Hand-over note: customer visit, small-parts test cell

The customer builds benchtop analysers and loads test stations by hand. They want a small six-axis articulated robot arm, because parts must be tilted as they go in. They would take 200 a year. Our works cost should stay near 6,000 euros per arm, without the control box.

**Work**
- Gripper and part together weigh 1 kg.
- With the tool pointing straight down at bench level, it must work out to 450 mm from the base's upright axis, over at least 300° of turn.
- A quarter turn of the base, loaded and stretched out, takes 1 s at most.
- It returns to a taught point within ±0.1 mm.
- Life is 10,000 working hours.

**Fitting in**
- The stand is a solid steel plate with four M8 threads on a 110 mm square. Nothing can go below it.
- The feet have 150 mm square. On one side only, base machinery may overhang to 200 mm from the upright axis.
- Cables leave at bench level, and none may sweep the bench as the arm turns.
- The gripper face is ISO 9409-1-31.5-4-M5.
- One fitter lifts the arm into place: 15 kg at most.

**Power and safety**
- The control box stands outside the cell and has 24 V DC, 600 W for the whole arm.
- When power is cut, the arm must not fall on the fixtures.
- After a restart it must know its position without moving, and they refuse backup batteries.

The cell is fenced, dry and clean, at 10 to 40 °C.

## Design

**What the joints must hold up**

The worst load is the arm stretched out level. I take two links of 240 mm and 88 mm from wrist centre to tool face, so the payload hangs 568 mm from the shoulder. My mass estimates are 3.6 kg for the upper arm with the elbow drive, 1.1 kg for the forearm, and 0.5 and 0.6 kg for the two wrist links. At levers of 240, 370, 480 and 540 mm, with the payload, they give 9.81 × (0.86 + 0.41 + 0.24 + 0.32 + 0.57) = 24 N·m at the shoulder. The elbow needs about 8 N·m. The bend joint needs 9.81 × (1 × 0.088 + 0.6 × 0.06) = 1.2 N·m, and the roll joint about the same when the tool is bent sideways.

With the tool down at bench level, the wrist centre is 79 mm below the 167 mm high shoulder. The links then reach √(480² − 79²) = 473 mm, plus the 28 mm that the shoulder stands ahead of the base axis: 501 mm.

I put each motor above the base on its joint's axis. The alternative is an elbow motor at the shoulder with a belt. The elbow's bought motor, brake and reducer weigh 1.6 kg, so moving them saves 1.6 × 9.81 × 0.24 = 3.8 N·m. The shoulder can spare that, and a belt would add stretch and a tensioner.

Steppers suit the 24 V supply and the cost aim better than servos. The shoulder and elbow each get a 60 mm, 1 N·m stepper and a size 20 strain-wave unit, 100:1, rated at 52 N·m and 80 at peak. A smaller elbow drive would do, but one kit for both joints keeps the variety of bought and milled parts down. Both have a spring-applied 0.5 N·m brake: 0.5 × 100 = 50 N·m against 24.

**Turning the base over a solid plate**

The five arm cables should rise through the middle, so that nothing sweeps the bench. A strain-wave unit on the base axis, with its motor behind it, would block them. An upright motor beside the axis needs about 72 mm behind its flange and 24 mm of shaft, which is 96 mm where the housing's shelf is 72 mm high. So the motor lies level and drives through a bought 6:1 right-angle gearbox and an 18-tooth pinion into a 108-tooth ring gear, 36:1 in all. The table keeps a 62 mm bore, and the cables wind as a loose coil below it and in its mouth.

Plain gears would spoil the repeatability. Each gear's teeth are thinned by 0.06 mm, and 0.12 mm at the 54 mm pitch radius becomes 0.12 × 596 / 54 = 1.3 mm at the stretched tool. I therefore hang a second, 3 mm gear under the ring gear and let six springs turn the two apart. Each spring gives 20.4 N at 45 mm: 6 × 20.4 × 0.045 = 5.5 N·m. The gearbox's own 2 arcmin remain, divided by six, or 0.06 mm at the tool.

The quarter turn in 1 s needs 4 × 1.57 / 1² = 6.3 rad/s². On about 1.2 kg·m² that is 7.5 N·m, against 20 rated. This exceeds the springs' 5.5, so play can open during the hardest acceleration, but it closes again as the arm settles.

The pinion and ring gear carry 20 / 0.054 = 370 N on a 6 mm face. I choose 16MnCr5, case-hardened and with ground bores. I estimate 15,000 hours at rated torque, still to be tested.

The housing is sand-cast A356 with 1.1° of draft. From billet it would start as 174 × 130 × 75 mm, or 4.6 kg, and most of that would become chips. The gearbox pilot and the seat of the 100 × 116 mm crossed-roller bearing are bored true to the same central bore.

**Open links, each from one side**

The cell is dry and clean, so the arm needs no shells. Forked links would need a second side and a second bearing at each joint. I use single 6061 links, milled from stock because 200 a year doesn't repay casting tools for simple plates. Bracket, upper arm and forearm step to one side across the arm, and the roll drive's mount brings the wrist centre back into the plane of the base axis.

The upper arm is 24 mm thick with a 13 mm deep pocket. At its narrowest, beside a relief in the back edge, I count only the pocket's 11 mm floor, about 49 mm wide. The peak 80 N·m then gives 80,000 / (11 × 49² / 6) = 18 MPa. Eight M6 screws on a 32 mm circle hold the upper arm to its reducer, and eight more the forearm: at about 7 kN each and a friction of 0.15, 8 × 7,000 × 0.15 × 0.016 = 134 N·m.

**A wrist that clears itself**

The three wrist joints each have a flat size 8 strain-wave unit, 50:1, rated at 1.8 N·m and 3.3 at peak, on 28 mm steppers. The roll motor has the long stack. All three use the same square adapter. The two wrist brackets are milled angles with 7 mm seats.

With the wrist far bent and rolled, the tool hub swings past the forearm's tip. The forearm plate therefore ends 2 mm behind the mount's face, and its outer corners are rebated 4.5 mm. I estimate 0.5 mm of clearance at 117° of bend.

**Position, cables and stops**

Each motor carries three magnets on meshing wheels of 18, 19 and 23 teeth, read by a board. The pattern repeats after 19 × 23 = 437 motor turns. The elbow uses the most: 284 / 360 × 100 = 79. No battery is needed.

Cables follow the links under saddles, with a loop at each joint that they cross. The tool motor's 4 mm cable crosses the bend joint inside the wrist's outline, with 77 mm free. I estimate a tightest bend radius of 14.3 mm, only 3.6 diameters. Flexing grades commonly ask for 7.5 or more, here 30 mm, so before release it needs a wider loop or a cable rated for this bend. The coil in the base is too tight by the same rule: its 4 mm cables are drawn at 17 to 20 mm radius and its 6 mm ones at 23 and 26 mm, where 45 is asked, and winding tightens them further. The table's bore leaves no room for that, so all five cables must be rated for the coil's bends.

The end stops are for moves by hand. At speed, the controller has to slow each axis before its limit.

**Putting it together**

Each motor is built and closed first. The table goes into the housing with its bearing and gears, then the gearbox from below and its motor from the side, before the arm goes on its stand. Plate, shoulder bracket, upper arm, forearm and wrist follow outwards. The upper arm and the forearm take their locating pins on the bench, because pressing them in on the arm would load the reducers' bearings. Pins through origin holes set zero, and plugs at the arm motors let one drive come off for service.

**Check against the brief**

- Payload 1 kg: met at rest at the shoulder, with 24 of 52 N·m; not shown at the wrist. The bend joint needs 1.2 of 1.8 with the load's centre at the tool face, but 1.7 with it 50 mm ahead, too close for estimated masses, and that leaves only the 3.3 peak for acceleration. The customer must tell us the gripper's centre of mass; if the torques worked out with it are too high, the wrist needs larger units. Work at speed is to be tested.
- Reach: met, 501 mm against 450. Turn: met, 340° against 300°.
- Quarter turn in 1 s: to be tested. The torque is there at low speed, but a stepper's torque falls with speed. Its 24 V torque curve must first show 7.5 / 36 = 0.21 N·m, plus losses, at 1,080 rev/min.
- ±0.1 mm: to be tested.
- 10,000 hours: not shown. The arm's cables bend too tightly as drawn, in the base's coil and at the tool motor; once that is mended, they and the gears are to be tested.
- Stand: met, with 130 mm feet (150 allowed) on the 110 mm hole square, nothing below the plate, and 174 mm of overhang (200 allowed).
- Cables: met at the base, where they leave at bench level and rise through the middle. Whether the loops beside the wrist keep off the bench with the tool low is to be tested.
- Gripper face: met, four M5 on a 31.5 mm circle.
- Mass: met by estimate at 12.5 to 13 kg of 15, still without wrist brakes; the first arm will be weighed.
- 24 V, 600 W: to be tested. All joints at rated torque and top speed give about 315 W at the outputs, which leaves 285 W for losses.
- No fall at power loss: met at shoulder and elbow, where the brakes hold 50 N·m against 24 and 8; missed at the wrist. The wrist has no brakes, to save mass, and whether it sags is untested. Friction alone mustn't hold a loaded gripper over fixtures and hands, so before release the roll and bend motors must each get a spring-applied brake, which the model doesn't have yet. The wrist's clearances, the roll motor's room beside the upper arm when the elbow folds back, and the joints' torques must be worked out again with these brakes.
- Position after restart, without batteries: met, with 437 motor turns told apart and at most 79 used.
- Dry, clean cell at 10 to 40 °C: the open links suit it; motor temperatures at 40 °C are to be tested.
- Cost: not costed; the parts must be priced for 200 a year, against 6,000 euros per arm, before release. Steppers, two shared drive sizes, open links and plain milled plates serve it.

design.py (build123d, millimetres) builds the pieces and their assembly, and ends with product, the parts list, where each made piece names the folder of its shop programs. Its other words: bodies: what moves as one, the first standing still; joins: how the copies of a body hold; joints: a tree, each at 0 in the pose drawn; couples: gears, screws, belts and cables; followers: pushed along until they touch; springs: their two ends; cables: drawn only; order: each copy with the way it comes from, and how far; show: about six seconds of the product at work; stands: false if it is held, hung or bolted down; mounted: what a wall, door or bench holds; carries: the load of its use; yearly: how many are made in a year; spec: the ratings, loads, sizes and flows of such a product; drives: what moves each axis; tools: tool points with their payload. Part 1 of 4:

FILE: design.py
"""Six-axis stepper arm, 1 kg payload: open aluminium links on a hollow rotary base."""
from math import acos, atan2, cos, degrees, pi, radians, sin, tan

from build123d import *


YEARLY = 200

# ---------------------------------------------------------------- axes
SHOULDER_HEIGHT = 167
SHOULDER_AHEAD = 28  # the bracket stands at the plate's front corner, so the 568 mm reach counts from J2
UPPER_LENGTH = 240
FORE_LENGTH = 240
TOOL_LENGTH = 88
POSE = (0, -23, 117.5, -28.5, 49, -107)  # J1 to J6, from upright and stretched
RANGES = ((-170, 170), (-59, 108), (-134, 150), (-180, 180), (-106, 117), (-180, 180))

# ---------------------------------------------------------------- shop standards
PITCH = {2: 0.4, 2.5: 0.45, 3: 0.5, 4: 0.7, 5: 0.8, 6: 1, 8: 1.25}
CLEARANCE = {2: 2.4, 2.5: 2.9, 3: 3.4, 4: 4.5, 5: 5.5, 6: 6.6, 8: 9}
HEAD_SEAT = {2: 4.4, 2.5: 5, 3: 6, 4: 8, 5: 9.5, 6: 11}
CAP_HEAD = {2: (3.8, 1.5), 2.5: (4.5, 2), 3: (5.5, 2.5), 4: (7, 3), 5: (8.5, 4), 6: (10, 5)}  # ISO 4762: head, key
PAN_HEAD = {2: (4, 1.6), 3: (5.6, 2.4)}  # ISO 7045: head, height
SUNK_HEAD = 2.24  # ISO 10642: head over thread
LEAD, SHORT_LEAD = 0.5, 0.3  # lead-ins and edge chamfers; on short pilots
SLIP = 0.03  # off a spigot's diameter
TIGHT = 0.006  # on a bearing journal, k5
DOWEL_FLOAT = 1  # of two dowels the first locates, and the second stands in a slot this much longer, along the line between them
DOWEL_ROOM = 0.05  # on the slip hole of a dowel that only clocks a piece on its turned pilot


def polar(r, angle):
    return r * cos(radians(angle)), r * sin(radians(angle))


def circle_of(d, count, first=0):
    return [polar(d / 2, first + 360 * i / count) for i in range(count)]


def square_of(side):
    return [(a * side / 2, b * side / 2) for a, b in ((1, 1), (-1, 1), (-1, -1), (1, -1))]


def both(a, b):
    return [(-a, b), (a, b)]


# ---------------------------------------------------------------- base
BASE_SIDE = 130
BASE_DRAFT = 1.1
BASE_ROUND = 143.5  # across the rounded corners, above the feet
BASE_TOP, RIM_TOP = 72, 75
RIM_BORE, RIM_GAP = 128.3, 44  # the rim is the retainer's pilot
FOOT_HEIGHT, FOOT_CORNER = 13, 7
FOOT_HOLES = square_of(110)  # M8 to the stand
FOOT_SCALLOP, FOOT_BLEND, FOOT_EDGE = 18.5, 2, 1.5
ARCH_WIDTH, ARCH_HEIGHT, ARCH_CORNER = 58, 35, 3
BAY_WIDTH = 80  # the gearbox's side
UNDER_BORE = 96
SHELF_END, SHELF_WIDTH, SHELF_CLIP, SHELF_UNDER, SHELF_EDGE = -109, 92, 8, 50, 0.8
MOTOR_NOTCH = (-91, 63, 62.5)  # to x, width, top
CHAMBER_BORE, CHAMBER_FLOOR = 112, 53
GREASE_PORT = (59, 0)  # z, x in the rear wall
TABLE_BEARING = (100, 116, 8)  # crossed rollers
NIP = 0.2  # each ring stands this proud of its seat, so that retainer and ring gear still clamp one that is 0.12 narrow
BEARING_TOP = BASE_TOP + NIP
BEARING_UNDER = BEARING_TOP - TABLE_BEARING[2]
TABLE_D, TABLE_BORE, TABLE_TOP = 114, 62, 91
TABLE_SHOULDER, TABLE_SKIRT = 106, 70
CABLE_BORE = TABLE_SKIRT + 1  # in the chamber's floor: the datum of both the gearbox's pilot and the bearing's seat
TABLE_HOLES = circle_of(104, 6)
TABLE_DOWELS = circle_of(104, 2, 90)
RETAINER_D, RETAINER_FLATS, RETAINER_BORE, RETAINER_CIRCLE = 128, 127, 110, 122.5
RETAINER_HOLES = [polar(RETAINER_CIRCLE / 2, a + b) for a in (0, 90, 180, 270) for b in (-17, 17)]
RETAINER_DOWEL = polar(RETAINER_CIRCLE / 2, 45)
RETAINER_SEAT = 55
GEAR_MODULE, GEAR_TEETH, PINION_TEETH, GEAR_BACKLASH = 1, 108, 18, 0.06
GEAR_SHIFT = 0.4  # profile shift, plus on the pinion and minus on the table's gears
GEAR_WIDTH, GEAR_SHOULDER, TOOTH_LEAD = 6, 104.5, 1
GEAR_TIP, PINION_TIP = GEAR_MODULE * (GEAR_TEETH + 2 - 2 * GEAR_SHIFT), GEAR_MODULE * (PINION_TEETH + 2 + 2 * GEAR_SHIFT)
GEAR_TOP = BEARING_UNDER - 0.5
GEAR_UNDER = GEAR_TOP - GEAR_WIDTH
GEAR_HOLES = circle_of(90, 6)
GEAR_DOWEL = polar(41, 15)
GEAR_SEAT = GEAR_UNDER + 2.5
# A scissor gear: six springs turn the lash gear against the ring gear with 5.5 N m, so that the pair grips the pinion's teeth without play
LASH_WIDTH, LASH_FLOAT = 3, 0.05
LASH_JOURNAL = TABLE_SKIRT - 0.12  # the steel lash gear stays free on the warm aluminium skirt
LASH_TOP = GEAR_UNDER - LASH_FLOAT
LASH_UNDER = LASH_TOP - LASH_WIDTH
LASH_CIRCLE, LASH_COUNT, LASH_FIRST, LASH_SET = 90, 6, 30, 0.5  # the lash gear's pockets lead the ring gear's by LASH_SET degrees
LASH_SPRING = (0.7, 4, 10, 15, 12)  # wire, outside, active coils, free and fitted length
LASH_POCKET, LASH_RELIEF = (12.3, 4.2, 2.1), (2.2, 6.6)  # length, width, depth; the slot across each end that leaves its seat flat
LASH_RING, RING_GAP, LASH_GROOVE = (68.6, 78, 0.8), 6, 0.9
PINION_X = -GEAR_MODULE * (GEAR_TEETH + PINION_TEETH) / 2
PINION_UNDER, PINION_BORE, PINION_KEY = 54, 8, (2, 5)  # DIN 6885 key: width, reach from the axis
GEARBOX_RATIO, GEARBOX_PILOT, GEARBOX_PILOT_TOP, GEARBOX_EAR = 6, 24, 65, 6
PINION_HEAD_ROOM = (8, 67.5)  # diameter, top
GEARBOX_HOLES = [(PINION_X + a, b) for a in (-14, 14) for b in (-35, 35)]
BASE_MOTOR_X, BASE_MOTOR_Z = -102, 31
PINION_WASHER = (4.3, 9, 0.8)  # ISO 7089 M4
GEARBOX_CLAMP = 12  # its set screw, from the motor's flange
BAR_X, BAR_SIZE = -71, (8, 70, 6)
BAR_HOLES = [(0, -30), (0, 30)]

# ---------------------------------------------------------------- turret (x across the arm, from J1)
PLATE_TOP = 101
PLATE_OUTLINE = [(-60, -70), (-55, -75), (34, -75), (75, -34), (75, 34), (34, 75), (-25, 75), (-60, 40)]
PLATE_HOLE, PLATE_BORE = (14, 0), 32  # the cables' way, beside the bracket's foot
BUSH_BORE, BUSH_FLANGE = 26, (37, 2)
PLATE_SEAT = 95.5
DOG_AT = (70, 0)  # meets the stop screw at 173 degrees either way
PLATE_TIE_HOLE = (66, -14)
BASE_ORIGIN = polar(67, 60)  # a 3 mm pin through the plate into the base's rim sets J1 to zero
BRACKET_CLIP = (-34, -29)  # z, x on the upright's rear face
LINK = 24  # thickness of the upright and of the upper arm
UPRIGHT_X, UPRIGHT_WIDTH, UPRIGHT_CORNER = -41, 92, 20
FOOT_X, FOOT_LEDGE, LEDGE_BLEND = (-56, -5), 0.5, 10
FOOT_TOPS = (115, 111)  # motor side, arm side
BRACKET_HOLES = [(-48.5, -39), (-48.5, 39), (-11, -24), (-11, 39)]  # the third stands clear of the stopper's seat
BRACKET_DOWELS = [(-29, -36), (-29, 36)]
SHOULDER_ORIGIN = (-26, 42)  # a 4 mm pin through upright and arm sets J2 to zero

# ---------------------------------------------------------------- size 20 strain-wave unit (z from its mounting face)
LARGE_RATIO = 100
LARGE_D, LARGE_FLANGE, LARGE_BODY = 93, 10, 72
LARGE_SPIGOT = (67, 3)
LARGE_OUTPUT, LARGE_PILOT, LARGE_RECESS = 28, 45, 2
LARGE_BOLTS = circle_of(82, 8, 22.5)
LARGE_TIES = [polar(41, a) for a in (0, 90, 180)]
LARGE_OUTPUT_HOLES = circle_of(32, 8, 22.5)
LARGE_DOWEL, LARGE_DOWEL_DEPTH = (0, 6.5), 6  # pressed to its hole's floor in the link, and a slip fit in the output
LARGE_GRIP = 16  # link under the M6 heads
LARGE_CASE_SCREWS = circle_of(66.5, 12)
ADAPTER_THICK = 17
O_RING = (67, 1.5)
KEY_HOLE = (236, 7.5)  # angle and height of the hole that reaches the set screw on the wave generator's key

# ---------------------------------------------------------------- upper arm (y back, z along it)
ARM_X = UPRIGHT_X + LARGE_OUTPUT - LARGE_RECESS
ARM_WIDTH = 60
ARM_BACK = [(ARM_WIDTH / 2, 95), (LARGE_D / 2, 155)]
ARM_KNEE, ARM_THROAT, THROAT_RADIUS = 104, (-5, 183), 33
ARM_POCKET = [(17.5, 36), (17.5, 92), (35.5, 155), (35.5, 181), (4, 181), (4, 160), (-17.5, 88), (-17.5, 36)]
ARM_POCKET_DEPTH, ARM_POCKET_CORNER = 13, 6
BLOCK_Z, BLOCK_SIZE = 82, (36, 58, 18)
BLOCK_HOLES = both(23.5, 0)
BLOCK_TUNNEL, BLOCK_SEAT = (4, 26, 8), 16  # cable way: middle, width, height
STOP_PIN, STOPPER_HEIGHTS = (57, -9.5), (5, 8)  # z, x; its head and cap, which meets the bracket's foot at 110 degrees
ARM_SADDLE = (-1, 130)
ELBOW_ORIGIN = (0, -41)  # a 4 mm pin through the forearm's tail into the upper arm's head sets J3 to zero
ELBOW_PIN, ELBOW_PIN_SIZE, ELBOW_PIN_DEPTH = (1, 41), (6, 28), 20  # the forearm's tail meets it at 136.4 degrees backward
ARM_RELIEF = ((148, 174), -12, 6)  # z, from x, depth: room in the back edge for J4's encoder at that stop

# ---------------------------------------------------------------- forearm
FORE_HUB_X = ARM_X + LARGE_OUTPUT - LARGE_RECESS
FORE_HUB_D, FORE_HUB_POCKET = 52, 44
FORE_X, FORE_WIDTH, FORE_TIP = (35, 47), 55, 186
# The plate ends just behind the mount's face, and its outer corners are rebated to the screws' seats: there the tool hub swings past
FORE_END, TIP_REBATE = FORE_TIP - 2, (19, 176)  # the rebate's inner corner: y, z
TAIL_LENGTH, TAIL_SLOPE, TAIL_CORNERS = 46, 27, (10, 3)
FORE_POCKET = (40, 30, 156, 8, 5)  # width, from, to, depth, corner
FORE_EDGE_HOLES = (35, 70, 105, 140)
FORE_SADDLES = [(-23.5, 52), (-23.5, 122)]
FORE_CABLE_HOLE = (11, 147)
MOUNT_FLANGE = (26, 160)  # its inner face and rear end
MOUNT_HOLES, MOUNT_SEAT = both(21, 165) + both(21, 174), FORE_X[1] - 4.5
MOUNT_DOWELS = both(9, 169.5)
ROLL_ORIGIN = (15.5, 23)  # a 3 mm pin through roll bracket and mount sets J4 to zero

# ---------------------------------------------------------------- size 8 strain-wave unit and wrist
SMALL_RATIO = 50
SMALL_SIDE, SMALL_CLIP, SMALL_FLANGE, SMALL_BODY = 50, 4.5, 8, 49
SMALL_SPIGOT = (40, 2)
SMALL_OUTPUT, SMALL_PILOT, SMALL_RECESS = 10, 33, 1
COLLAR_D, COLLAR = 38, 1.5  # on each link, round the output's pilot
SMALL_BOLTS = circle_of(58, 4, 45)
SMALL_OUTPUT_CIRCLE, SMALL_DOWEL_ANGLE = 25.5, 30
SMALL_ADAPTER_THICK, SMALL_ADAPTER_GRIP = 10, 4
SMALL_O_RING, SMALL_GROOVE = (43, 1), (1.5, 0.75)  # the groove's width and depth
SEAT_THICK, SEAT_SIDE, SEAT_CLIP = 7, 52, 5
OUTPUT_FACE = SMALL_OUTPUT - SMALL_RECESS  # from a seat's back to the next link
HUB_BACK = FORE_TIP - SEAT_THICK + OUTPUT_FACE - FORE_LENGTH
HUB_THICK, HUB_D, HUB_BORE, HUB_CLOCK, HUB_RELIEF = 11, 52, 14, 30, 4.5
BEND_SEAT_X = 43
WRIST_CLIP, WRIST_GLAND, CHEEK_CLIP = (-14, -39.5), (4, -36.5), (-6.5, 24)
CHEEK_X = (BEND_SEAT_X - OUTPUT_FACE - 7, BEND_SEAT_X - OUTPUT_FACE)
CHEEK_BORE, CHEEK_TAPPED = 10, (0, -21)
BEND_ORIGIN = (23, 15.5)  # a 3 mm pin through both wrist brackets sets J5 to zero
TOOL_SEAT_Z = 64
SEAT_EDGE_HOLES = 11
TOOL_D, TOOL_JOINT, TOOL_SPIGOT = 63, 81, (39, 1.5)
TOOL_BORE, TOOL_HOLES = 20, circle_of(31.5, 4)  # ISO 9409-1-31.5-4-M5
TOOL_PINS = circle_of(31.5, 4, 45)[1:]
TOOL_SCREWS, TOOL_SCREW_SEAT = circle_of(46, 4, 70), 84
TOOL_ORIGIN = polar(28, 25)  # a 4 mm pin through flange and hub into the bend bracket sets J6 to zero
TOOL_EDGE_HOLE = polar(28, 48)
TOOL_DOWEL = (26, 0)

# ---------------------------------------------------------------- 60 mm stepper (z from its flange, the shaft toward +z)
FRAME, FRAME_NOTCH, FRAME_FLANGE = 60, 20.5, 5
FRAME_HOLES, FRAME_PILOT, PILOT_HEIGHT = square_of(50), 36, 2
STATOR_Z = (-11, -37)
REAR_Z, BRAKE_Z = -56, -102
REGISTER = (46, 1.5)
STATOR_BORE, AIR_GAP, CAP_BOSS, COIL_ROOM = 34, 0.1, 1.5, (47, 5)
MOTOR_BEARING, WASHER_GAP = (10, 26, 8), 0.7  # 6000
CAP_BORE, SHAFT_SEAL = 20, (10, 22, 4)
TIE_HOLES, TIE_SEAT = square_of(38), -50
PINWHEEL = [(26, 16), (-26, -16), (-16, 26), (16, -26)]
INNER_HOLES, WIRE_HOLE = circle_of(36, 3, 30), (0, 20)
BRAKE_D, BRAKE_LENGTH, BRAKE_WALL, HOUSING_SEAT = 44, 30, 7, -95
SHAFT_OUT, SHAFT_FLAT, BRAKE_SHAFT, BRAKE_FLAT = 24, 4.5, 9, 4
CAM_SEAT, CAM_WASHER = (8, 4), (4.3, 12, 1.6)  # the wave generator's bore and the shoulder that it is screwed against; DIN 7349 M4
CAM_KEY, KEY_Z, KEY_FLOOR = 2, (5, 15), 2.8  # DIN 6885 A 2 x 2 x 10
COVER_HEIGHT, COVER_DOME, COVER_LABEL = 14, (53, 2), 49
SOCKET_PAD, SOCKET_WINDOW, SOCKET_Z, SOCKET_SCREWS = (36, 32), (22, 8), -7.5, 14.5
OUTLET, OUTLET_HOLES, GROMMET_D, GROMMET_SEAT = (26, 41), 5.5, 8, 4
CLAMP_WIDTH, CLAMP_Y, CLAMP_SQUEEZE, CLAMP_SEAT = 22, (28, 35), 0.8, -3.5
EARTH_LUG, EARTH_HOLE, EARTH_TOP = [(17, 29), (26, 29, 1.5), (26, 36, 1.5), (20.5, 36, 1.5), (19, 32), (17, 32)], (22.5, 32.5), -8

# ---------------------------------------------------------------- 28 mm stepper
MINI, MINI_CLIP, MINI_NOTCH = 28, 1, 8.8
MINI_HOLES, MINI_PILOT, MINI_PILOT_HEIGHT = square_of(23), 22, 1.5
MINI_FRONT, MINI_STACKS = 9, (35, 15)  # front cap; the long and the short stator
MINI_REAR = (6, 9, 13)  # screw seats, shoulders, end of the neck
MINI_BORE, MINI_AIR_GAP, MINI_BOSS, MINI_COIL_ROOM = 16, 0.08, 1.5, (24.5, 3.5)
MINI_BEARING, MINI_CAP_BORE, MINI_SEAL = (5, 13, 4), 10, (5, 12, 3)  # 695
MINI_SHAFT_OUT, MINI_CAM_SEAT = 14, (4, 3)
MINI_FLAT, MINI_FLAT_LENGTH, MINI_CLAMP = 1.5, 3, 5.5  # the set screw stands in a short flat, which also holds the cam on its shoulder
MINI_LEAD_SLOT = (8, 3)
BOX_X, BOX_Y, BOX_TOP, BOX_WALL, BOX_SEAT = 20, (-9, 23.5), 16, 1.5, 12

# ---------------------------------------------------------------- absolute encoder (z back from its mounting face)
WHEEL_MODULE, WHEEL_TEETH, WHEEL_BACKLASH = 0.4, (18, 19, 23), 0.06
WHEEL_Y = (0, WHEEL_MODULE * sum(WHEEL_TEETH[:2]) / 2, WHEEL_MODULE * (sum(WHEEL_TEETH) + WHEEL_TEETH[1]) / 2)
CARRIER_FLOOR, WHEEL_Z, BOARD_Z, BOARD_THICK = 4, (4.25, 5.85), 9, 1
CARRIER_SPIGOT, PINION_HOLE = (10, 2), 7
PINION_HUB_D, PINION_HUB, STUB_D, STUB_END, KNURL_D = 6, -2.5, 4, 2, 4.08  # the pinion is pressed on the shaft's knurled stub
JOURNAL, JOURNAL_PLAY, WHEEL_SEAT = 2.5, 0.05, (4, 0.06)  # the first wheel's bore and its interference
E_CLIP, CLIP_POCKET = (1.9, 4.5, 0.5), (5, 5, 1.6)  # DIN 6799; the pocket's width, the way that the clip slides, depth
MAGNET, MAGNET_Z = (3, 1.5), 6.1  # magnetised across its diameter
# Each magnet lies in a cup of magnetic steel, which keeps its field from the other two sensors: 0.3 mT reach them, beside their own 45 mT
CUP_D, CUP_BORE, CUP_FLOOR, CUP_RIM, MAGNET_SEAT = 6, 4.8, 6.6, 7.8, 3.05
ROUND_BOARD = 43
ROUND_POSTS = [(y, x) for x, y in INNER_HOLES]
ROUND_NOTCH = (14, 18)  # for the wires: from x, width
BOX_POSTS, BOX_WIRES, BOX_SLOT = both(6, -4.5), (6.5, 18), (3, 7)  # the slot passes the encoder's plug
ROUND_RESTS, BOX_RESTS, REST_D = [(-10, 12), (8, 4)], [(-7, 20), (7, 11.5)], 2.5  # under the board, against the push on its plug
HEADER, HEADER_X, HEADER_SIZE, HEADER_PITCH = (0.3, 10.4), (-2, 2.5), (6.6, 1.6), 1.2  # Molex Pico-EZmate: 5 V, ground, RS-485 A and B

# ---------------------------------------------------------------- cables
BASE_SADDLE = (-22, 55)  # under the rear arch
SADDLE = (24, 7, 8, 17.5)  # opening's width and height, length, screw from the middle
CLIP, SMALL_CLIP_SIZE = (9, 6.5, 8, 10), (4.5, 4.2, 6, 6.5)
GLAND_THREAD, GLAND_SIZE = (8, 8), (11, 13)  # size, length; across flats, height
LEAD_SIZE, LEAD_SPLIT = (14, 6, 7), 2  # a wrist motor's socket and plug, mated; where they part
LEAD_SOCKET_Y, LEAD_SCREWS, LEAD_FOOT = 20.5, 14, 1.2  # on the adapter
THICK_CABLE, THIN_CABLE, MOTOR_WIRE, SIGNAL_WIRE = 6, 4, 1.2, 0.8


# ================================================================ features
PLANES = {"X": Plane.YZ, "Y": Plane.ZX, "Z": Plane.XY}


def cylinders(axis, points, d, start, end, mode=Mode.ADD):
    with Locations(PLANES[axis].offset((start + end) / 2)), Locations(*points):
        Cylinder(d / 2, abs(end - start), mode=mode)


def block(xs, ys, zs, mode=Mode.ADD):
    with Locations(tuple(sum(span) / 2 for span in (xs, ys, zs))):
        Box(*(abs(b - a) for a, b in (xs, ys, zs)), mode=mode)


def about(width, middle=0):
    return middle - width / 2, middle + width / 2


def drill(axis, points, d, start, end):
    cylinders(axis, points, d, start, end, Mode.SUBTRACT)


def tap(axis, points, size, start, end):
    """A blind thread; its core is drilled two pitches further."""
    drill(axis, points, size, start, end)
    drill(axis, points, size - PITCH[size], end, end + 2 * PITCH[size] * (1 if end > start else -1))


def ream(axis, points, d, start, end):
    """A blind dowel hole, H7; its pilot is drilled a little further."""
    drill(axis, points, d, start, end)
    drill(axis, points, d - 0.2, end, end + (1 if end > start else -1))


def counterbore(axis, points, size, start, seat, end):
    drill(axis, points, HEAD_SEAT[size], start, seat)
    drill(axis, points, CLEARANCE[size], seat, end)


def seat(axis, point, d, start, end, lead=LEAD):
    """A bore with a lead-in at its mouth."""
    drill(axis, [point], d, start, end)
    way = 1 if end > start else -1
    with Locations(PLANES[axis].offset(start + way * lead / 2)), Locations(point):
        Cone(*(d / 2 + lead, d / 2)[::way], lead, mode=Mode.SUBTRACT)


def spigot(d, start, end, lead=LEAD):
    """A locating boss on z, with a lead-in at its tip."""
    way = 1 if end > start else -1
    turn([(0, start), (d - SLIP, start), (d - SLIP, end - way * lead), (d - SLIP - 2 * lead, end), (0, end)])


def eased(profile):
    """The corners (diameter, z) of a profile; a third figure chamfers that corner."""
    corners = []
    for i, (d, z, *size) in enumerate(profile):
        for other in (profile[i - 1], profile[(i + 1) % len(profile)]) if size else ():
            way = Vector((other[0] - d) / 2, other[1] - z).normalized() * size[0]
            corners.append((d + 2 * way.X, z + way.Y))
        corners += [] if size else [(d, z)]
    return corners


def turn(profile, mode=Mode.ADD):
    with BuildSketch(Plane.XZ) as section:
        with BuildLine():
            Polyline([(d / 2, z) for d, z in eased(profile)], close=True)
        make_face()
    revolve(section.sketch, Axis.Z, mode=mode)


def outline(axis, at, corners, radius=0):
    """A face through corners; a third figure rounds that corner in place of radius."""
    with BuildSketch(PLANES[axis].offset(at)) as sketch:
        with BuildLine():
            Polyline([c[:2] for c in corners], close=True)
        make_face()
        for corner in corners:
            if r := corner[2] if len(corner) > 2 else radius:
                fillet(sketch.vertices().sort_by_distance(corner[:2])[0], r)
    return sketch.sketch


def prism(axis, corners, start, end, radius=0, mode=Mode.ADD):
    extrude(outline(axis, start, corners, radius), end - start, PLANES[axis].z_dir, mode=mode)


def box_corners(us, vs):
    return [(us[0], vs[0]), (us[1], vs[0]), (us[1], vs[1]), (us[0], vs[1])]


def quarters(corners):
    """A corner's points, repeated round the four corners."""
    return [(x * c - y * s, x * s + y * c, *r) for c, s in ((1, 0), (0, 1), (-1, 0), (0, -1)) for x, y, *r in corners]


def clipped(side, clip):
    return quarters([(side / 2, side / 2 - clip), (side / 2 - clip, side / 2)])


def slot(axis, middle, length, width, start, end, angle=0, mode=Mode.SUBTRACT):
    with BuildSketch(PLANES[axis].offset(start)) as sketch:
        with Locations(middle):
            SlotOverall(length, width, angle)
    extrude(sketch.sketch, end - start, PLANES[axis].z_dir, mode=mode)


def dowel_seats(axis, pair, d, face, depth):
    """A reamed hole for the first dowel, and a slot with a lead-in for the second."""
    first, second = pair
    angle = degrees(atan2(second[1] - first[1], second[0] - first[0]))
    ream(axis, [first], d, face, face + depth)
    slot(axis, second, d + DOWEL_FLOAT, d + SLIP, face, face + depth, angle)
    with BuildSketch(PLANES[axis].offset(face)) as mouth:
        with Locations(second):
            SlotOverall(d + DOWEL_FLOAT + 2 * SHORT_LEAD, d + SLIP + 2 * SHORT_LEAD, angle)
    extrude(mouth.sketch, SHORT_LEAD, taper=45, mode=Mode.SUBTRACT)


def break_edges(part, axis, at, size=LEAD):
    """Chamfers the edges of the face at that end."""
    face = part.faces().filter_by(getattr(Axis, axis)).filter_by_position(getattr(Axis, axis), at - 0.01, at + 0.01).sort_by(SortBy.AREA)[-1]
    chamfer(face.edges(), size)


def teeth(module, count, backlash, start, end, shift=0):
    """An involute spur gear, 20 degrees, with a tooth on +x."""
    pitch_r = module * count / 2
    datum_r, thick = pitch_r + shift * module, module * (pi / 2 + 2 * shift * tan(radians(20))) - backlash
    base_r, root_r, tip_r = pitch_r * cos(radians(20)), datum_r - 1.25 * module, datum_r + module
    involute = lambda r: tan(acos(min(base_r / r, 1))) - acos(min(base_r / r, 1))
    half = lambda r: (thick / (2 * pitch_r) + involute(pitch_r) - involute(r)) * 180 / pi
    with BuildSketch(Plane.XY.offset(start)) as gear:
        with BuildLine():
            for i in range(count):
                middle, low_r = 360 * i / count, max(base_r, root_r)
                for side in (-1, 1):
                    ThreePointArc(*(polar(r, middle + side * half(r)) for r in (low_r, datum_r, tip_r)))
                    if low_r > root_r:
                        Line(*(polar(r, middle + side * half(r)) for r in (root_r, low_r)))
                Line(polar(tip_r, middle - half(tip_r)), polar(tip_r, middle + half(tip_r)))
                Line(polar(root_r, middle + half(root_r)), polar(root_r, middle + 360 / count - half(root_r)))
        make_face()
    extrude(gear.sketch, end - start, (0, 0, 1))


def tooth_lead(tip, face, size):
    """Chamfers the ends of a base gear's teeth, which slide into mesh; size is negative on a face that looks up."""
    past = 1 + 0.5 / abs(size)
    turn([(tip - 2 * abs(size), face), (tip + 1, face), (tip + 1, face + size * past)], Mode.SUBTRACT)


def raceway(d, z, roller):
    """The square channel in which crossed rollers run."""
    reach = 0.73 * roller
    turn([(d - 2 * reach, z), (d, z - reach), (d + 2 * reach, z), (d, z + reach)], Mode.SUBTRACT)


def rollers(d, z, roller, count):
    with BuildPart() as cage:
        turn(box_corners(about(roller / 2, d), about(roller / 4, z)))
        with Locations(*(Rot(0, 0, 360 * i / count) * Pos(d / 2, 0, z) * Rot(0, 45 if i % 2 else -45, 0) for i in range(count))):
            Cylinder(roller / 2, 0.85 * roller)
    return cage.part


def ring(bore, d, start, end):
    with BuildPart() as part:
        turn(box_corners((bore, d), (start, end)))
    return part.part


def output_holes(clock=0):
    """A size 8 output's six screws and its dowel."""
    return circle_of(SMALL_OUTPUT_CIRCLE, 6, clock), polar(SMALL_OUTPUT_CIRCLE / 2, clock + SMALL_DOWEL_ANGLE)


# ================================================================ base
SHELF_SIDE = [(-RIM_GAP, SHELF_WIDTH / 2), (SHELF_END + SHELF_CLIP, SHELF_WIDTH / 2), (SHELF_END, SHELF_WIDTH / 2 - SHELF_CLIP)]
SHELF_OUTLINE = SHELF_SIDE + [(x, -y) for x, y in SHELF_SIDE[::-1]]


def base_body(stock=0):
    """The casting's outside, before the arches are cored out; stock lies on the faces that are machined."""
    under, top = -stock, RIM_TOP + stock
    lean, r, scallop_r = (top - FOOT_HEIGHT) * tan(radians(BASE_DRAFT)), BASE_ROUND / 2, FOOT_SCALLOP / 2
    with BuildPart() as scallop:
        revolve(outline("Y", 0, [(FOOT_HEIGHT, 0), (FOOT_HEIGHT, scallop_r, FOOT_BLEND), (top, scallop_r + lean), (top, 0)]), Axis.Z)
    square = outline("Z", under, box_corners(about(BASE_SIDE), about(BASE_SIDE)), FOOT_CORNER)
    with BuildPart() as feet:
        extrude(square, FOOT_HEIGHT - under, taper=BASE_DRAFT)
        fillet(feet.edges().group_by(Axis.Z)[-1], FOOT_EDGE)
    with BuildPart() as shelf:
        extrude(outline("Z", SHELF_UNDER, SHELF_OUTLINE), (top if stock else BASE_TOP) - SHELF_UNDER, taper=BASE_DRAFT)
        if not stock:
            break_edges(shelf, "Z", BASE_TOP, SHELF_EDGE)
    with BuildPart() as body:
        apron = r + 1.5 * FOOT_BLEND
        revolve(outline("Y", 0, [(under, 0), (under, apron), (FOOT_HEIGHT, apron), (FOOT_HEIGHT, r, FOOT_BLEND), (top, r - lean), (top, 0)]), Axis.Z)
        with Locations(*FOOT_HOLES):
            add(scallop.part, mode=Mode.SUBTRACT)
        extrude(square, top - under, taper=BASE_DRAFT, mode=Mode.INTERSECT)
        add([feet.part, shelf.part])
    return body.part


def base_arches():
    prism("Y", box_corners((-ARCH_HEIGHT, ARCH_HEIGHT), about(ARCH_WIDTH)), -BASE_SIDE, BASE_SIDE, ARCH_CORNER, Mode.SUBTRACT)
    prism("X", box_corners(about(ARCH_WIDTH), (-ARCH_HEIGHT, ARCH_HEIGHT)), 0, BASE_SIDE, ARCH_CORNER, Mode.SUBTRACT)


def base_bay(stock=0):
    """The room for the gearbox and the cables, open to the floor."""
    with BuildPart() as bay:
        block((-BASE_SIDE, 0), about(BAY_WIDTH), (-ARCH_HEIGHT, SHELF_UNDER - stock))
        cylinders("Z", [(0, 0)], UNDER_BORE, -ARCH_HEIGHT, SHELF_UNDER - stock)
        if stock:
            fillet(bay.edges().group_by(Axis.Z)[-1], stock)
    return bay.part


def motor_notch():
    to_x, width, top = MOTOR_NOTCH
    with BuildPart() as notch:
        prism("Z", box_corners((-BASE_SIDE, to_x), about(width)), ARCH_HEIGHT, top, 5)
        fillet(notch.edges().group_by(Axis.Z)[-1], 3)
    return notch.part


def make_base_housing():
    with BuildPart() as housing:
        add(base_body())
        base_arches()
        add([base_bay(), motor_notch()], mode=Mode.SUBTRACT)
        seat("Z", (0, 0), RIM_BORE, RIM_TOP, BASE_TOP)
        block(about(RIM_GAP), about(BASE_ROUND), (BASE_TOP, RIM_TOP), Mode.SUBTRACT)
        block(about(BASE_ROUND), about(RIM_GAP), (BASE_TOP, RIM_TOP), Mode.SUBTRACT)
        seat("Z", (0, 0), TABLE_BEARING[1], BASE_TOP, BEARING_UNDER)
        drill("Z", [(0, 0)], CHAMBER_BORE, BEARING_UNDER, CHAMBER_FLOOR)
        drill("Z", [(0, 0)], CABLE_BORE, CHAMBER_FLOOR, SHELF_UNDER)
        seat("Z", (PINION_X, 0), GEARBOX_PILOT, SHELF_UNDER, GEARBOX_PILOT_TOP)
        drill("Z", [(PINION_X, 0)], PINION_HEAD_ROOM[0], GEARBOX_PILOT_TOP, PINION_HEAD_ROOM[1])
        drill("Y", [GREASE_PORT], 4, 0, BASE_SIDE)
        drill("Z", FOOT_HOLES, CLEARANCE[8], 0, FOOT_HEIGHT)
        tap("Z", GEARBOX_HOLES, 5, SHELF_UNDER, SHELF_UNDER + 12)
        tap("Z", [BASE_SADDLE], 3, ARCH_HEIGHT, ARCH_HEIGHT + 6)
        ream("Z", [BASE_ORIGIN], 3, RIM_TOP, RIM_TOP - 8)
        ream("Z", [RETAINER_DOWEL], 3, BASE_TOP, BASE_TOP - 5.5)
        counterbore("Z", RETAINER_HOLES, 3, ARCH_HEIGHT, RETAINER_SEAT, BASE_TOP)
        tap("Z", [(BAR_X + x, y) for x, y in BAR_HOLES], 3, BASE_TOP, BASE_TOP - 7)
    return housing.part


GEAR_FACE, TABLE_UNDER = BEARING_UNDER + NIP, RIM_TOP + NIP + 0.5
TABLE_PROFILE = [(TABLE_BORE, SHELF_UNDER + 0.5, 2), (LASH_JOURNAL, SHELF_UNDER + 0.5, LEAD), (LASH_JOURNAL, GEAR_UNDER),
                 (TABLE_SKIRT - SLIP, GEAR_UNDER + LEAD), (TABLE_SKIRT - SLIP, GEAR_FACE),
                 (TABLE_BEARING[0] + 3 * TIGHT, GEAR_FACE, LEAD), (TABLE_BEARING[0] + 3 * TIGHT, BEARING_TOP),
                 (TABLE_SHOULDER, BEARING_TOP), (TABLE_SHOULDER, TABLE_UNDER), (TABLE_D, TABLE_UNDER, LEAD), (TABLE_D, TABLE_TOP, LEAD),
                 (TABLE_BORE, TABLE_TOP, 1)]
RING_GROOVE = (LASH_UNDER - LASH_FLOAT - LASH_GROOVE, LASH_UNDER - LASH_FLOAT)


def make_table():
    with BuildPart() as table:
        turn(TABLE_PROFILE)
        turn(box_corners((LASH_RING[0], TABLE_SKIRT), RING_GROOVE), Mode.SUBTRACT)
        tap("Z", TABLE_HOLES, 5, TABLE_TOP, TABLE_TOP - 10)
        ream("Z", TABLE_DOWELS, 5, TABLE_TOP, TABLE_TOP - 6)
        tap("Z", GEAR_HOLES, 4, GEAR_FACE, GEAR_FACE + 9)
        ream("Z", [GEAR_DOWEL], 4, GEAR_FACE, GEAR_FACE + 6)
    return table.part


def make_bearing_retainer():
    """A gripper holds it by its flats, in the gaps of the housing's rim, and turns it on to the dowel."""
    with BuildPart() as retainer:
        cylinders("Z", [(0, 0)], RETAINER_D, BASE_TOP, RIM_TOP)
        block(about(RETAINER_FLATS), about(RETAINER_FLATS), (BASE_TOP, RIM_TOP), Mode.INTERSECT)
        drill("Z", [(0, 0)], RETAINER_BORE, BASE_TOP, RIM_TOP)
        drill("Z", RETAINER_HOLES, 3, BASE_TOP, RIM_TOP)
        drill("Z", [RETAINER_DOWEL], 3.1, BASE_TOP, RIM_TOP)
    return retainer.part


def spring_pockets(face, way, first):
    """Each spring lies half in the ring gear and half in the lash gear."""
    length, width, depth = LASH_POCKET
    relief, span = LASH_RELIEF
    with BuildSketch(Plane.XY.offset(face)) as pockets:
        with PolarLocations(LASH_CIRCLE / 2, LASH_COUNT, first):
            Rectangle(width, length)
            with Locations((0, (length - relief) / 2), (0, (relief - length) / 2)):
                SlotOverall(span, relief)
    extrude(pockets.sketch, depth, (0, 0, way), mode=Mode.SUBTRACT)


def make_ring_gear():
    with BuildPart() as gear:
        teeth(GEAR_MODULE, GEAR_TEETH, GEAR_BACKLASH, GEAR_UNDER, GEAR_TOP, -GEAR_SHIFT)
        tooth_lead(GEAR_TIP, GEAR_UNDER, TOOTH_LEAD)
        cylinders("Z", [(0, 0)], GEAR_SHOULDER, GEAR_TOP, BEARING_UNDER)
        seat("Z", (0, 0), TABLE_SKIRT, BEARING_UNDER, GEAR_UNDER)
        counterbore("Z", GEAR_HOLES, 4, GEAR_UNDER, GEAR_SEAT, BEARING_UNDER)
        drill("Z", [GEAR_DOWEL], 4 + DOWEL_ROOM, GEAR_UNDER, BEARING_UNDER)
        spring_pockets(GEAR_UNDER, 1, LASH_FIRST)
    return gear.part


def make_lash_gear():
    with BuildPart() as gear:
        teeth(GEAR_MODULE, GEAR_TEETH, GEAR_BACKLASH, LASH_UNDER, LASH_TOP, -GEAR_SHIFT)
        seat("Z", (0, 0), TABLE_SKIRT, LASH_TOP, LASH_UNDER)
        spring_pockets(LASH_TOP, -1, LASH_FIRST + LASH_SET)
    return gear.part


def make_lash_spring():
    wire, outside, _, _, fitted = LASH_SPRING
    return ring(outside - 2 * wire, outside, 0, fitted)


def make_base_pinion():
    with BuildPart() as pinion:
        teeth(GEAR_MODULE, PINION_TEETH, GEAR_BACKLASH, PINION_UNDER, GEAR_TOP, GEAR_SHIFT)
        tooth_lead(PINION_TIP, GEAR_TOP, -TOOTH_LEAD)
        seat("Z", (0, 0), PINION_BORE, PINION_UNDER, GEAR_TOP)
        block((0, PINION_KEY[1]), about(PINION_KEY[0]), (PINION_UNDER, GEAR_TOP), Mode.SUBTRACT)
    return pinion.part


def make_stop_bar():
    width, length, height = BAR_SIZE
    with BuildPart() as bar:
        prism("Z", box_corners(about(width), about(length)), 0, height, 1.5)
        break_edges(bar, "Z", height)
        counterbore("Z", BAR_HOLES, 3, height, height - 3, 0)
        drill("Z", [(0, 0)], 5, 0, height)
    return bar.part


def table_bearing_ring(bore, d):
    with BuildPart() as race:
        turn([(*corner, 0.3) for corner in box_corners((bore, d), (BEARING_UNDER, BEARING_TOP))])
        raceway(sum(TABLE_BEARING[:2]) / 2, (BEARING_UNDER + BEARING_TOP) / 2, 3.5)
    return race.part


def make_table_bearing_inner():
    return table_bearing_ring(TABLE_BEARING[0], sum(TABLE_BEARING[:2]) / 2 - 0.1)


def make_table_bearing_outer():
    return table_bearing_ring(sum(TABLE_BEARING[:2]) / 2 + 0.1, TABLE_BEARING[1])


def make_table_bearing_rollers():
    return rollers(sum(TABLE_BEARING[:2]) / 2, (BEARING_UNDER + BEARING_TOP) / 2, 3.5, 60)


# The right-angle gearbox lies in its motor's frame: z along the input, -x up. Its teeth are left off
GEARBOX_AXIS = PINION_X - BASE_MOTOR_X
GEARBOX_FACE = BASE_MOTOR_Z - SHELF_UNDER
GEARBOX_EARS = [(y, x - BASE_MOTOR_X) for x, y in GEARBOX_HOLES]


def make_gearbox_case():
    with BuildPart() as case:
        prism("Z", box_corners(about(FRAME), about(FRAME)), 0, 8, 4)
        block((GEARBOX_FACE, FRAME / 2 - 1), about(FRAME - 2), (8, 11))
        prism("X", box_corners(about(FRAME), (11, GEARBOX_AXIS + FRAME / 2)), GEARBOX_FACE, FRAME / 2, 3)
        prism("X", box_corners(about(BAY_WIDTH - 1), about(39, GEARBOX_AXIS)), GEARBOX_FACE, GEARBOX_FACE + GEARBOX_EAR, 4)
        cylinders("X", [(0, GEARBOX_AXIS)], GEARBOX_PILOT - SLIP, GEARBOX_FACE, GEARBOX_FACE - 3)
        seat("Z", (0, 0), FRAME_PILOT, 0, 3)
        drill("Z", [(0, 0)], 20.1, 3, 30)
        drill("X", [(0, GEARBOX_AXIS)], 50, 5, 20)
        drill("X", [(0, GEARBOX_AXIS)], 12.1, GEARBOX_FACE - 3, 26)
        drill("Y", [(GEARBOX_CLAMP, 0)], 5, 0, FRAME / 2)  # the key reaches the set screw from behind the base
        drill("X", GEARBOX_EARS, CLEARANCE[5], GEARBOX_FACE, GEARBOX_FACE + GEARBOX_EAR)
        drill("Z", FRAME_HOLES, 4, 0, 8)
    return case.part


def make_gearbox_input():
    with BuildPart() as pinion:
        turn([(10, 3.5, LEAD), (20, 3.5), (20, 17), (13, 17), (13, 24.5), (10, 29.5), (0, 29.5), (0, 25), (10, 25)])
        drill("X", [(0, GEARBOX_CLAMP)], 4, 0, 10)
    return pinion.part


def make_gearbox_output():
    """Crown wheel and keyed shaft, upright about the pinion's axis; the washer that keeps the pinion on seats on its end."""
    crown = BASE_MOTOR_Z - 7
    with BuildPart() as shaft:
        turn([(0, crown - 18.9), (12, crown - 18.9), (12, crown - 12), (48, crown - 12), (48, crown - 4), (40, crown - 4), (38, crown), (24, crown),
              (24, crown - 4), (12, crown - 4), (12, PINION_UNDER),
              (PINION_BORE + 2 * TIGHT, PINION_UNDER), (PINION_BORE + 2 * TIGHT, GEAR_TOP, SHORT_LEAD), (0, GEAR_TOP)])
        block((0, PINION_KEY[1] - 0.2), about(PINION_KEY[0]), (PINION_UNDER, GEAR_TOP - 1))
        drill("Z", [(0, 0)], 4, GEAR_TOP, GEAR_TOP - 11)
    return shaft.part


# ================================================================ links
def on_plate(points):
    return [(x, y - SHOULDER_AHEAD) for x, y in points]


def across(points, height=0):
    """Points of a large drive's frame, as (y, z) of its link."""
    return [(y, height - x) for x, y in points]


def make_turntable_plate():
    with BuildPart() as plate:
        prism("Z", PLATE_OUTLINE, TABLE_TOP, PLATE_TOP)
        break_edges(plate, "Z", PLATE_TOP)
        break_edges(plate, "Z", TABLE_TOP)
        seat("Z", PLATE_HOLE, PLATE_BORE, PLATE_TOP, TABLE_TOP)
        counterbore("Z", TABLE_HOLES, 5, PLATE_TOP, PLATE_SEAT, TABLE_TOP)
        drill("Z", on_plate(BRACKET_HOLES) + [DOG_AT], 5, PLATE_TOP, TABLE_TOP)
        ream("Z", on_plate(BRACKET_DOWELS), 4, PLATE_TOP, PLATE_TOP - 5)
        drill("Z", [PLATE_TIE_HOLE], 4, PLATE_TOP, TABLE_TOP)
        drill("Z", [BASE_ORIGIN], 3, PLATE_TOP, TABLE_TOP)
        dowel_seats("Z", TABLE_DOWELS, 5, TABLE_TOP, 5)
    return plate.part


def make_shoulder_bracket():
    """About J2."""
    under, left, right = (z - SHOULDER_HEIGHT for z in (PLATE_TOP, *FOOT_TOPS))
    half, wide, clip, far = UPRIGHT_WIDTH / 2, UPRIGHT_WIDTH / 2 + FOOT_LEDGE, 3, UPRIGHT_X + LINK
    rise = (FOOT_LEDGE * (2 * LEDGE_BLEND - FOOT_LEDGE)) ** 0.5
    with BuildPart() as bracket:
        prism("X", [(-wide, left), (wide, left), (wide, left + rise), (half, left + rise), (half, LARGE_D / 2, half), (-half, LARGE_D / 2, UPRIGHT_CORNER),
                    (-half, left + rise), (-wide, left + rise)], UPRIGHT_X, far)
        drill("X", both(half + LEDGE_BLEND, left + rise), 2 * LEDGE_BLEND, UPRIGHT_X, far)  # the ledge runs out in the cutter's radius
        prism("Z", [(FOOT_X[0], clip - wide), (FOOT_X[0] + clip, -wide), (FOOT_X[1], -wide), (FOOT_X[1], wide), (FOOT_X[0] + clip, wide),
                    (FOOT_X[0], wide - clip)], under, left)
        block((far, FOOT_X[1]), about(2 * wide), (right, left), Mode.SUBTRACT)
        seat("X", (0, 0), LARGE_BODY, UPRIGHT_X, far)
        tap("X", across(LARGE_BOLTS), 5, UPRIGHT_X, UPRIGHT_X + 15)
        drill("X", [SHOULDER_ORIGIN], 4, UPRIGHT_X, far)
        tap("Y", [BRACKET_CLIP], 3, half, half - 6)
        counterbore("Z", BRACKET_HOLES[:2], 5, left, left - 5, under)
        counterbore("Z", BRACKET_HOLES[2:], 5, right, right - 5, under)
        dowel_seats("Z", BRACKET_DOWELS, 4, under, 6)
    return bracket.part

def large_output_seat(face, outside):
    """What joins a link to a size 20 output: pilot, dowel and eight M6."""
    seat("X", (0, 0), LARGE_PILOT, face, face + LARGE_RECESS)
    counterbore("X", across(LARGE_OUTPUT_HOLES), 6, outside, face + LARGE_RECESS + LARGE_GRIP, face)
    ream("X", across([LARGE_DOWEL]), 4, face, face + LARGE_RECESS + LARGE_DOWEL_DEPTH)


def at_elbow(point):
    return [(point[0], UPPER_LENGTH + point[1])]


def make_upper_arm():
    half, head, far = ARM_WIDTH / 2, LARGE_D / 2, ARM_X + LINK
    span, lip, depth = ARM_RELIEF
    under_head = polar(head, 218)
    corners = [(-half, 0), (half, 0), *ARM_BACK, (head, UPPER_LENGTH), (0, UPPER_LENGTH), (under_head[0], UPPER_LENGTH + under_head[1]),
               (*ARM_THROAT, THROAT_RADIUS), (-half, ARM_KNEE)]
    with BuildPart() as arm:
        prism("X", corners, ARM_X, far)
        cylinders("X", [(0, 0)], ARM_WIDTH, ARM_X, far)
        cylinders("X", [(0, UPPER_LENGTH)], LARGE_D, ARM_X, far)
        break_edges(arm, "X", far)
        prism("X", ARM_POCKET, ARM_X, ARM_X + ARM_POCKET_DEPTH, ARM_POCKET_CORNER, Mode.SUBTRACT)
        break_edges(arm, "X", ARM_X)
        large_output_seat(ARM_X, far)
        seat("X", (0, UPPER_LENGTH), LARGE_BODY, ARM_X, far)
        tap("X", across(LARGE_BOLTS, UPPER_LENGTH), 5, ARM_X, ARM_X + 15)
        drill("X", [SHOULDER_ORIGIN], 4, ARM_X, far)
        ream("X", at_elbow(ELBOW_ORIGIN), 4, far, far - 10)
        ream("X", at_elbow(ELBOW_PIN), ELBOW_PIN_SIZE[0], far, far - ELBOW_PIN_DEPTH)
        prism("Y", box_corners(span, (lip, far + LINK)), head, head - depth, 4, Mode.SUBTRACT)
        drill("X", [(y, BLOCK_Z + z) for y, z in BLOCK_HOLES], 4, ARM_X, far)
        tap("X", [ARM_SADDLE], 3, far, far - 6)
        tap("Y", [STOP_PIN], 5, -half, 8.5 - half)
    return arm.part


def make_stop_block():
    """Stops the forearm at 158 degrees forward, and bridges the cables."""
    height, width, length = BLOCK_SIZE
    middle, gap, rise = BLOCK_TUNNEL
    with BuildPart() as stop:
        prism("Z", [(0, -width / 2), (height, -width / 2, 1.5), (height, width / 2, 1.5), (0, width / 2)], *about(length))
        prism("Z", box_corners((-rise, rise), about(gap, middle)), *about(length), 3.5, Mode.SUBTRACT)
        counterbore("X", BLOCK_HOLES, 4, height, BLOCK_SEAT, 0)
    return stop.part


def tail(r):
    """The forearm's tail behind the elbow: its straight side is the stop face, and its sloping side clears the pin when it folds forward."""
    y, z = polar(r, -TAIL_SLOPE)
    return [(-r, 0), (0, 0), (y, z), (y - (TAIL_LENGTH + z) * tan(radians(TAIL_SLOPE)), -TAIL_LENGTH, TAIL_CORNERS[1]), (-r, -TAIL_LENGTH, TAIL_CORNERS[0])]


def make_forearm():
    inner, outer = FORE_X
    width, start, end, depth, corner = FORE_POCKET
    with BuildPart() as forearm:
        block(FORE_X, about(FORE_WIDTH), (0, FORE_END))
        cylinders("X", [(0, 0)], FORE_WIDTH, *FORE_X)
        prism("X", tail(FORE_WIDTH / 2), *FORE_X)
        break_edges(forearm, "X", outer)
        cylinders("X", [(0, 0)], FORE_HUB_D, FORE_HUB_X, inner)
        prism("X", tail(FORE_HUB_D / 2), FORE_HUB_X, inner)
        prism("X", box_corners(about(width), (start, end)), inner, inner + depth, corner, Mode.SUBTRACT)
        large_output_seat(FORE_HUB_X, outer)
        seat("X", (0, 0), FORE_HUB_POCKET, outer, FORE_HUB_X + LARGE_RECESS + LARGE_GRIP)
        counterbore("X", MOUNT_HOLES, 4, outer, MOUNT_SEAT, inner)
        for y, z in both(*TIP_REBATE):
            block((MOUNT_SEAT, outer), (y, 2 * y), (z, FORE_END), Mode.SUBTRACT)
        dowel_seats("X", MOUNT_DOWELS, 3, inner, 4)
        drill("X", [FORE_CABLE_HOLE], GROMMET_D, *FORE_X)
        drill("X", [ELBOW_ORIGIN], 4, FORE_HUB_X, outer)
        tap("X", FORE_SADDLES, 3, outer, outer - 6)
        tap("Y", [(z, (inner + outer) / 2) for z in FORE_EDGE_HOLES], 3, FORE_WIDTH / 2, FORE_WIDTH / 2 - 4.5)
    return forearm.part


def small_seat(axis, back, front):
    """What holds a size 8 unit: its pilot bore and four M3."""
    seat(axis, (0, 0), SMALL_BODY, back, front)
    drill(axis, SMALL_BOLTS, 3, back, front)


def small_output_seat(axis, face, way):
    """What centres a link on a size 8 output: a collar round the recess, which deepens it."""
    cylinders(axis, [(0, 0)], COLLAR_D, face, face - way * COLLAR)
    seat(axis, (0, 0), SMALL_PILOT, face - way * COLLAR, face + way * SMALL_RECESS, SHORT_LEAD)


def make_roll_mount():
    half, back = FORE_WIDTH / 2, FORE_TIP - SEAT_THICK
    with BuildPart() as mount:
        prism("Z", [(FORE_X[0], -half), (FORE_X[0], half), (SEAT_CLIP - half, half), (-half, half - SEAT_CLIP), (-half, SEAT_CLIP - half),
                    (SEAT_CLIP - half, -half)], back, FORE_TIP)
        block((MOUNT_FLANGE[0], FORE_X[0]), about(FORE_WIDTH), (MOUNT_FLANGE[1], back))
        break_edges(mount, "Z", FORE_TIP)
        small_seat("Z", back, FORE_TIP)
        drill("Z", [ROLL_ORIGIN], 3, back, FORE_TIP)
        drill("X", MOUNT_HOLES, 4, FORE_X[0], MOUNT_FLANGE[0])
        ream("X", MOUNT_DOWELS, 3, FORE_X[0], FORE_X[0] - 5)
    return mount.part


def make_roll_bracket():
    """Turns on J4 and carries J5; about the wrist's centre."""
    half, front, inner = SEAT_SIDE / 2, HUB_BACK + HUB_THICK, BEND_SEAT_X - SEAT_THICK
    screws, dowel = output_holes(HUB_CLOCK)
    with BuildPart() as bracket:
        cylinders("Z", [(0, 0)], HUB_D, HUB_BACK, front)
        block((0, inner), about(HUB_D), (HUB_BACK, front))
        edge = -HUB_D / 2  # relieved where the next bracket comes round
        prism("X", [(edge, front), (edge + HUB_RELIEF, front), (edge, front - HUB_RELIEF)], edge, inner, mode=Mode.SUBTRACT)
        prism("X", [(-half, HUB_BACK), (half, HUB_BACK), (half, half - SEAT_CLIP), (half - SEAT_CLIP, half), (SEAT_CLIP - half, half),
                    (-half, half - SEAT_CLIP)], inner, BEND_SEAT_X)
        small_seat("X", BEND_SEAT_X, inner)
        drill("X", [WRIST_CLIP], 3, BEND_SEAT_X, inner)
        drill("X", [WRIST_GLAND], GLAND_THREAD[0], BEND_SEAT_X, inner)
        small_output_seat("Z", HUB_BACK, 1)
        seat("Z", (0, 0), HUB_BORE, front, HUB_BACK)
        counterbore("Z", screws, 3, front, front - 3, HUB_BACK)
        ream("Z", [dowel], 2, HUB_BACK, HUB_BACK + SMALL_RECESS + 3.5)
        drill("Z", [ROLL_ORIGIN], 3, HUB_BACK, front)
        drill("X", [BEND_ORIGIN], 3, inner, BEND_SEAT_X)
    return bracket.part


def make_bend_bracket():
    """Turns on J5 and carries J6; about the wrist's centre."""
    half, front = SEAT_SIDE / 2, TOOL_SEAT_Z + SEAT_THICK
    inner, outer = CHEEK_X
    screws, (dowel_y, dowel_z) = output_holes()
    with BuildPart() as bracket:
        cylinders("X", [(0, 0)], HUB_D, *CHEEK_X)
        block(CHEEK_X, about(HUB_D), (0, TOOL_SEAT_Z))
        prism("Z", [(outer, -half), (outer, half), (SEAT_CLIP - half, half), (-half, half - SEAT_CLIP), (-half, SEAT_CLIP - half), (SEAT_CLIP - half, -half)],
              TOOL_SEAT_Z, front)
        drill("Z", [(0, 0)], SMALL_BODY, front, TOOL_SEAT_Z)
        small_seat("Z", TOOL_SEAT_Z, front)
        small_output_seat("X", outer, -1)
        seat("X", (0, 0), CHEEK_BORE, inner, outer)
        counterbore("X", screws, 3, inner, inner + 3, outer)
        ream("X", [(dowel_y, -dowel_z)], 2, outer, outer - SMALL_RECESS - 3.5)
        drill("X", [BEND_ORIGIN], 3, *CHEEK_X)
        ream("Z", [TOOL_ORIGIN], 4, front, front - 4)
        drill("X", [CHEEK_TAPPED, CHEEK_CLIP], 3, *CHEEK_X)
        middle = TOOL_SEAT_Z + SEAT_THICK / 2  # tapped for cable ties
        drill("X", both(SEAT_EDGE_HOLES, middle), 2.5, -half, 0)
        drill("Y", [(middle, x) for x in (-SEAT_EDGE_HOLES, SEAT_EDGE_HOLES)], 2.5, half, 0)
    return bracket.part


TOOL_HUB_BACK = TOOL_SEAT_Z + OUTPUT_FACE
TOOL_HUB_SEAT = TOOL_JOINT - TOOL_SPIGOT[1] - 3
TOOL_HUB_PROFILE = [(HUB_BORE, TOOL_HUB_BACK + SMALL_RECESS), (SMALL_PILOT, TOOL_HUB_BACK + SMALL_RECESS), (SMALL_PILOT, TOOL_HUB_BACK - COLLAR, SHORT_LEAD),
                    (COLLAR_D, TOOL_HUB_BACK - COLLAR), (COLLAR_D, TOOL_HUB_BACK), (TOOL_D, TOOL_HUB_BACK, 1), (TOOL_D, TOOL_JOINT, 0.3),
                    (TOOL_SPIGOT[0], TOOL_JOINT, LEAD), (TOOL_SPIGOT[0], TOOL_JOINT - TOOL_SPIGOT[1]), (HUB_BORE, TOOL_JOINT - TOOL_SPIGOT[1], LEAD)]
TOOL_FLANGE_PROFILE = [(TOOL_BORE, TOOL_JOINT - TOOL_SPIGOT[1] + 0.1), (TOOL_SPIGOT[0] - SLIP, TOOL_JOINT - TOOL_SPIGOT[1] + 0.1, 0.3),
                       (TOOL_SPIGOT[0] - SLIP, TOOL_JOINT), (TOOL_D, TOOL_JOINT, 0.3),
                       (TOOL_D, TOOL_LENGTH, LEAD), (TOOL_BORE, TOOL_LENGTH, LEAD)]


def make_tool_hub():
    screws, dowel = output_holes()
    with BuildPart() as hub:
        turn(TOOL_HUB_PROFILE)
        counterbore("Z", screws, 3, TOOL_JOINT, TOOL_HUB_SEAT, TOOL_HUB_BACK)
        drill("Z", [dowel], 2 + DOWEL_ROOM, TOOL_JOINT, TOOL_HUB_BACK)
        drill("Z", TOOL_SCREWS + [TOOL_ORIGIN], 4, TOOL_JOINT, TOOL_HUB_BACK)
        ream("Z", [TOOL_DOWEL], 3, TOOL_JOINT, TOOL_JOINT - 5)
    return hub.part


def make_tool_flange():
    with BuildPart() as flange:
        turn(TOOL_FLANGE_PROFILE)
        drill("Z", TOOL_HOLES + TOOL_PINS, 5, TOOL_LENGTH, TOOL_HUB_BACK)
        counterbore("Z", TOOL_SCREWS, 4, TOOL_LENGTH, TOOL_SCREW_SEAT, TOOL_JOINT)
        drill("Z", [TOOL_ORIGIN, TOOL_EDGE_HOLE], 4, TOOL_LENGTH, TOOL_JOINT)
        ream("Z", [TOOL_DOWEL], 3 + DOWEL_ROOM, TOOL_JOINT, TOOL_JOINT + 3.5)
    return flange.part


# ================================================================ adapters (z from the motor's flange)
ADAPTER_PROFILE = [(FRAME_PILOT, 0, LEAD), (LARGE_D, 0, LEAD), (LARGE_D, ADAPTER_THICK, 0.3), (O_RING[0] + 4, ADAPTER_THICK),
                   (O_RING[0] + 4, ADAPTER_THICK - 1.15), (LARGE_SPIGOT[0], ADAPTER_THICK - 1.15, 0.3),
                   (LARGE_SPIGOT[0], ADAPTER_THICK - LARGE_SPIGOT[1] - 0.2), (FRAME_PILOT, ADAPTER_THICK - LARGE_SPIGOT[1] - 0.2, 1)]


def make_large_adapter():
    angle, height = KEY_HOLE
    with BuildPart() as adapter:
        turn(ADAPTER_PROFILE)
        drill("Z", LARGE_BOLTS + LARGE_TIES, CLEARANCE[5], 0, ADAPTER_THICK)
        tap("Z", FRAME_HOLES, 4, 0, 9)
        with Locations(Rot(0, 0, angle)):
            drill("X", [(0, height)], 4, LARGE_D / 2, LARGE_D / 2 - 8)
            drill("X", [(0, height)], 4 - PITCH[4], LARGE_D / 2, 0)
    return adapter.part


def make_small_adapter():
    with BuildPart() as adapter:
        prism("Z", clipped(SMALL_SIDE, SMALL_CLIP), 0, SMALL_ADAPTER_THICK)
        break_edges(adapter, "Z", 0)
        break_edges(adapter, "Z", SMALL_ADAPTER_THICK)
        seat("Z", (0, 0), MINI_PILOT, 0, SMALL_ADAPTER_THICK, SHORT_LEAD)
        seat("Z", (0, 0), SMALL_SPIGOT[0], SMALL_ADAPTER_THICK, SMALL_ADAPTER_THICK - SMALL_SPIGOT[1] - 0.2)
        turn(box_corners((SMALL_O_RING[0], SMALL_O_RING[0] + 2 * SMALL_GROOVE[0]), (SMALL_ADAPTER_THICK - SMALL_GROOVE[1], SMALL_ADAPTER_THICK)), Mode.SUBTRACT)
        counterbore("Z", MINI_HOLES, 2.5, SMALL_ADAPTER_THICK, SMALL_ADAPTER_GRIP, 0)
        drill("Z", SMALL_BOLTS, CLEARANCE[3], 0, SMALL_ADAPTER_THICK)
        tap("Z", both(LEAD_SCREWS, LEAD_SOCKET_Y), 2, 0, 5.5)
    return adapter.part


# ================================================================ strain-wave units; their teeth are left off
LARGE_RACE, SMALL_RACE = (56, 17, 5), (39, 4, 2.4)  # pitch circle, height, roller
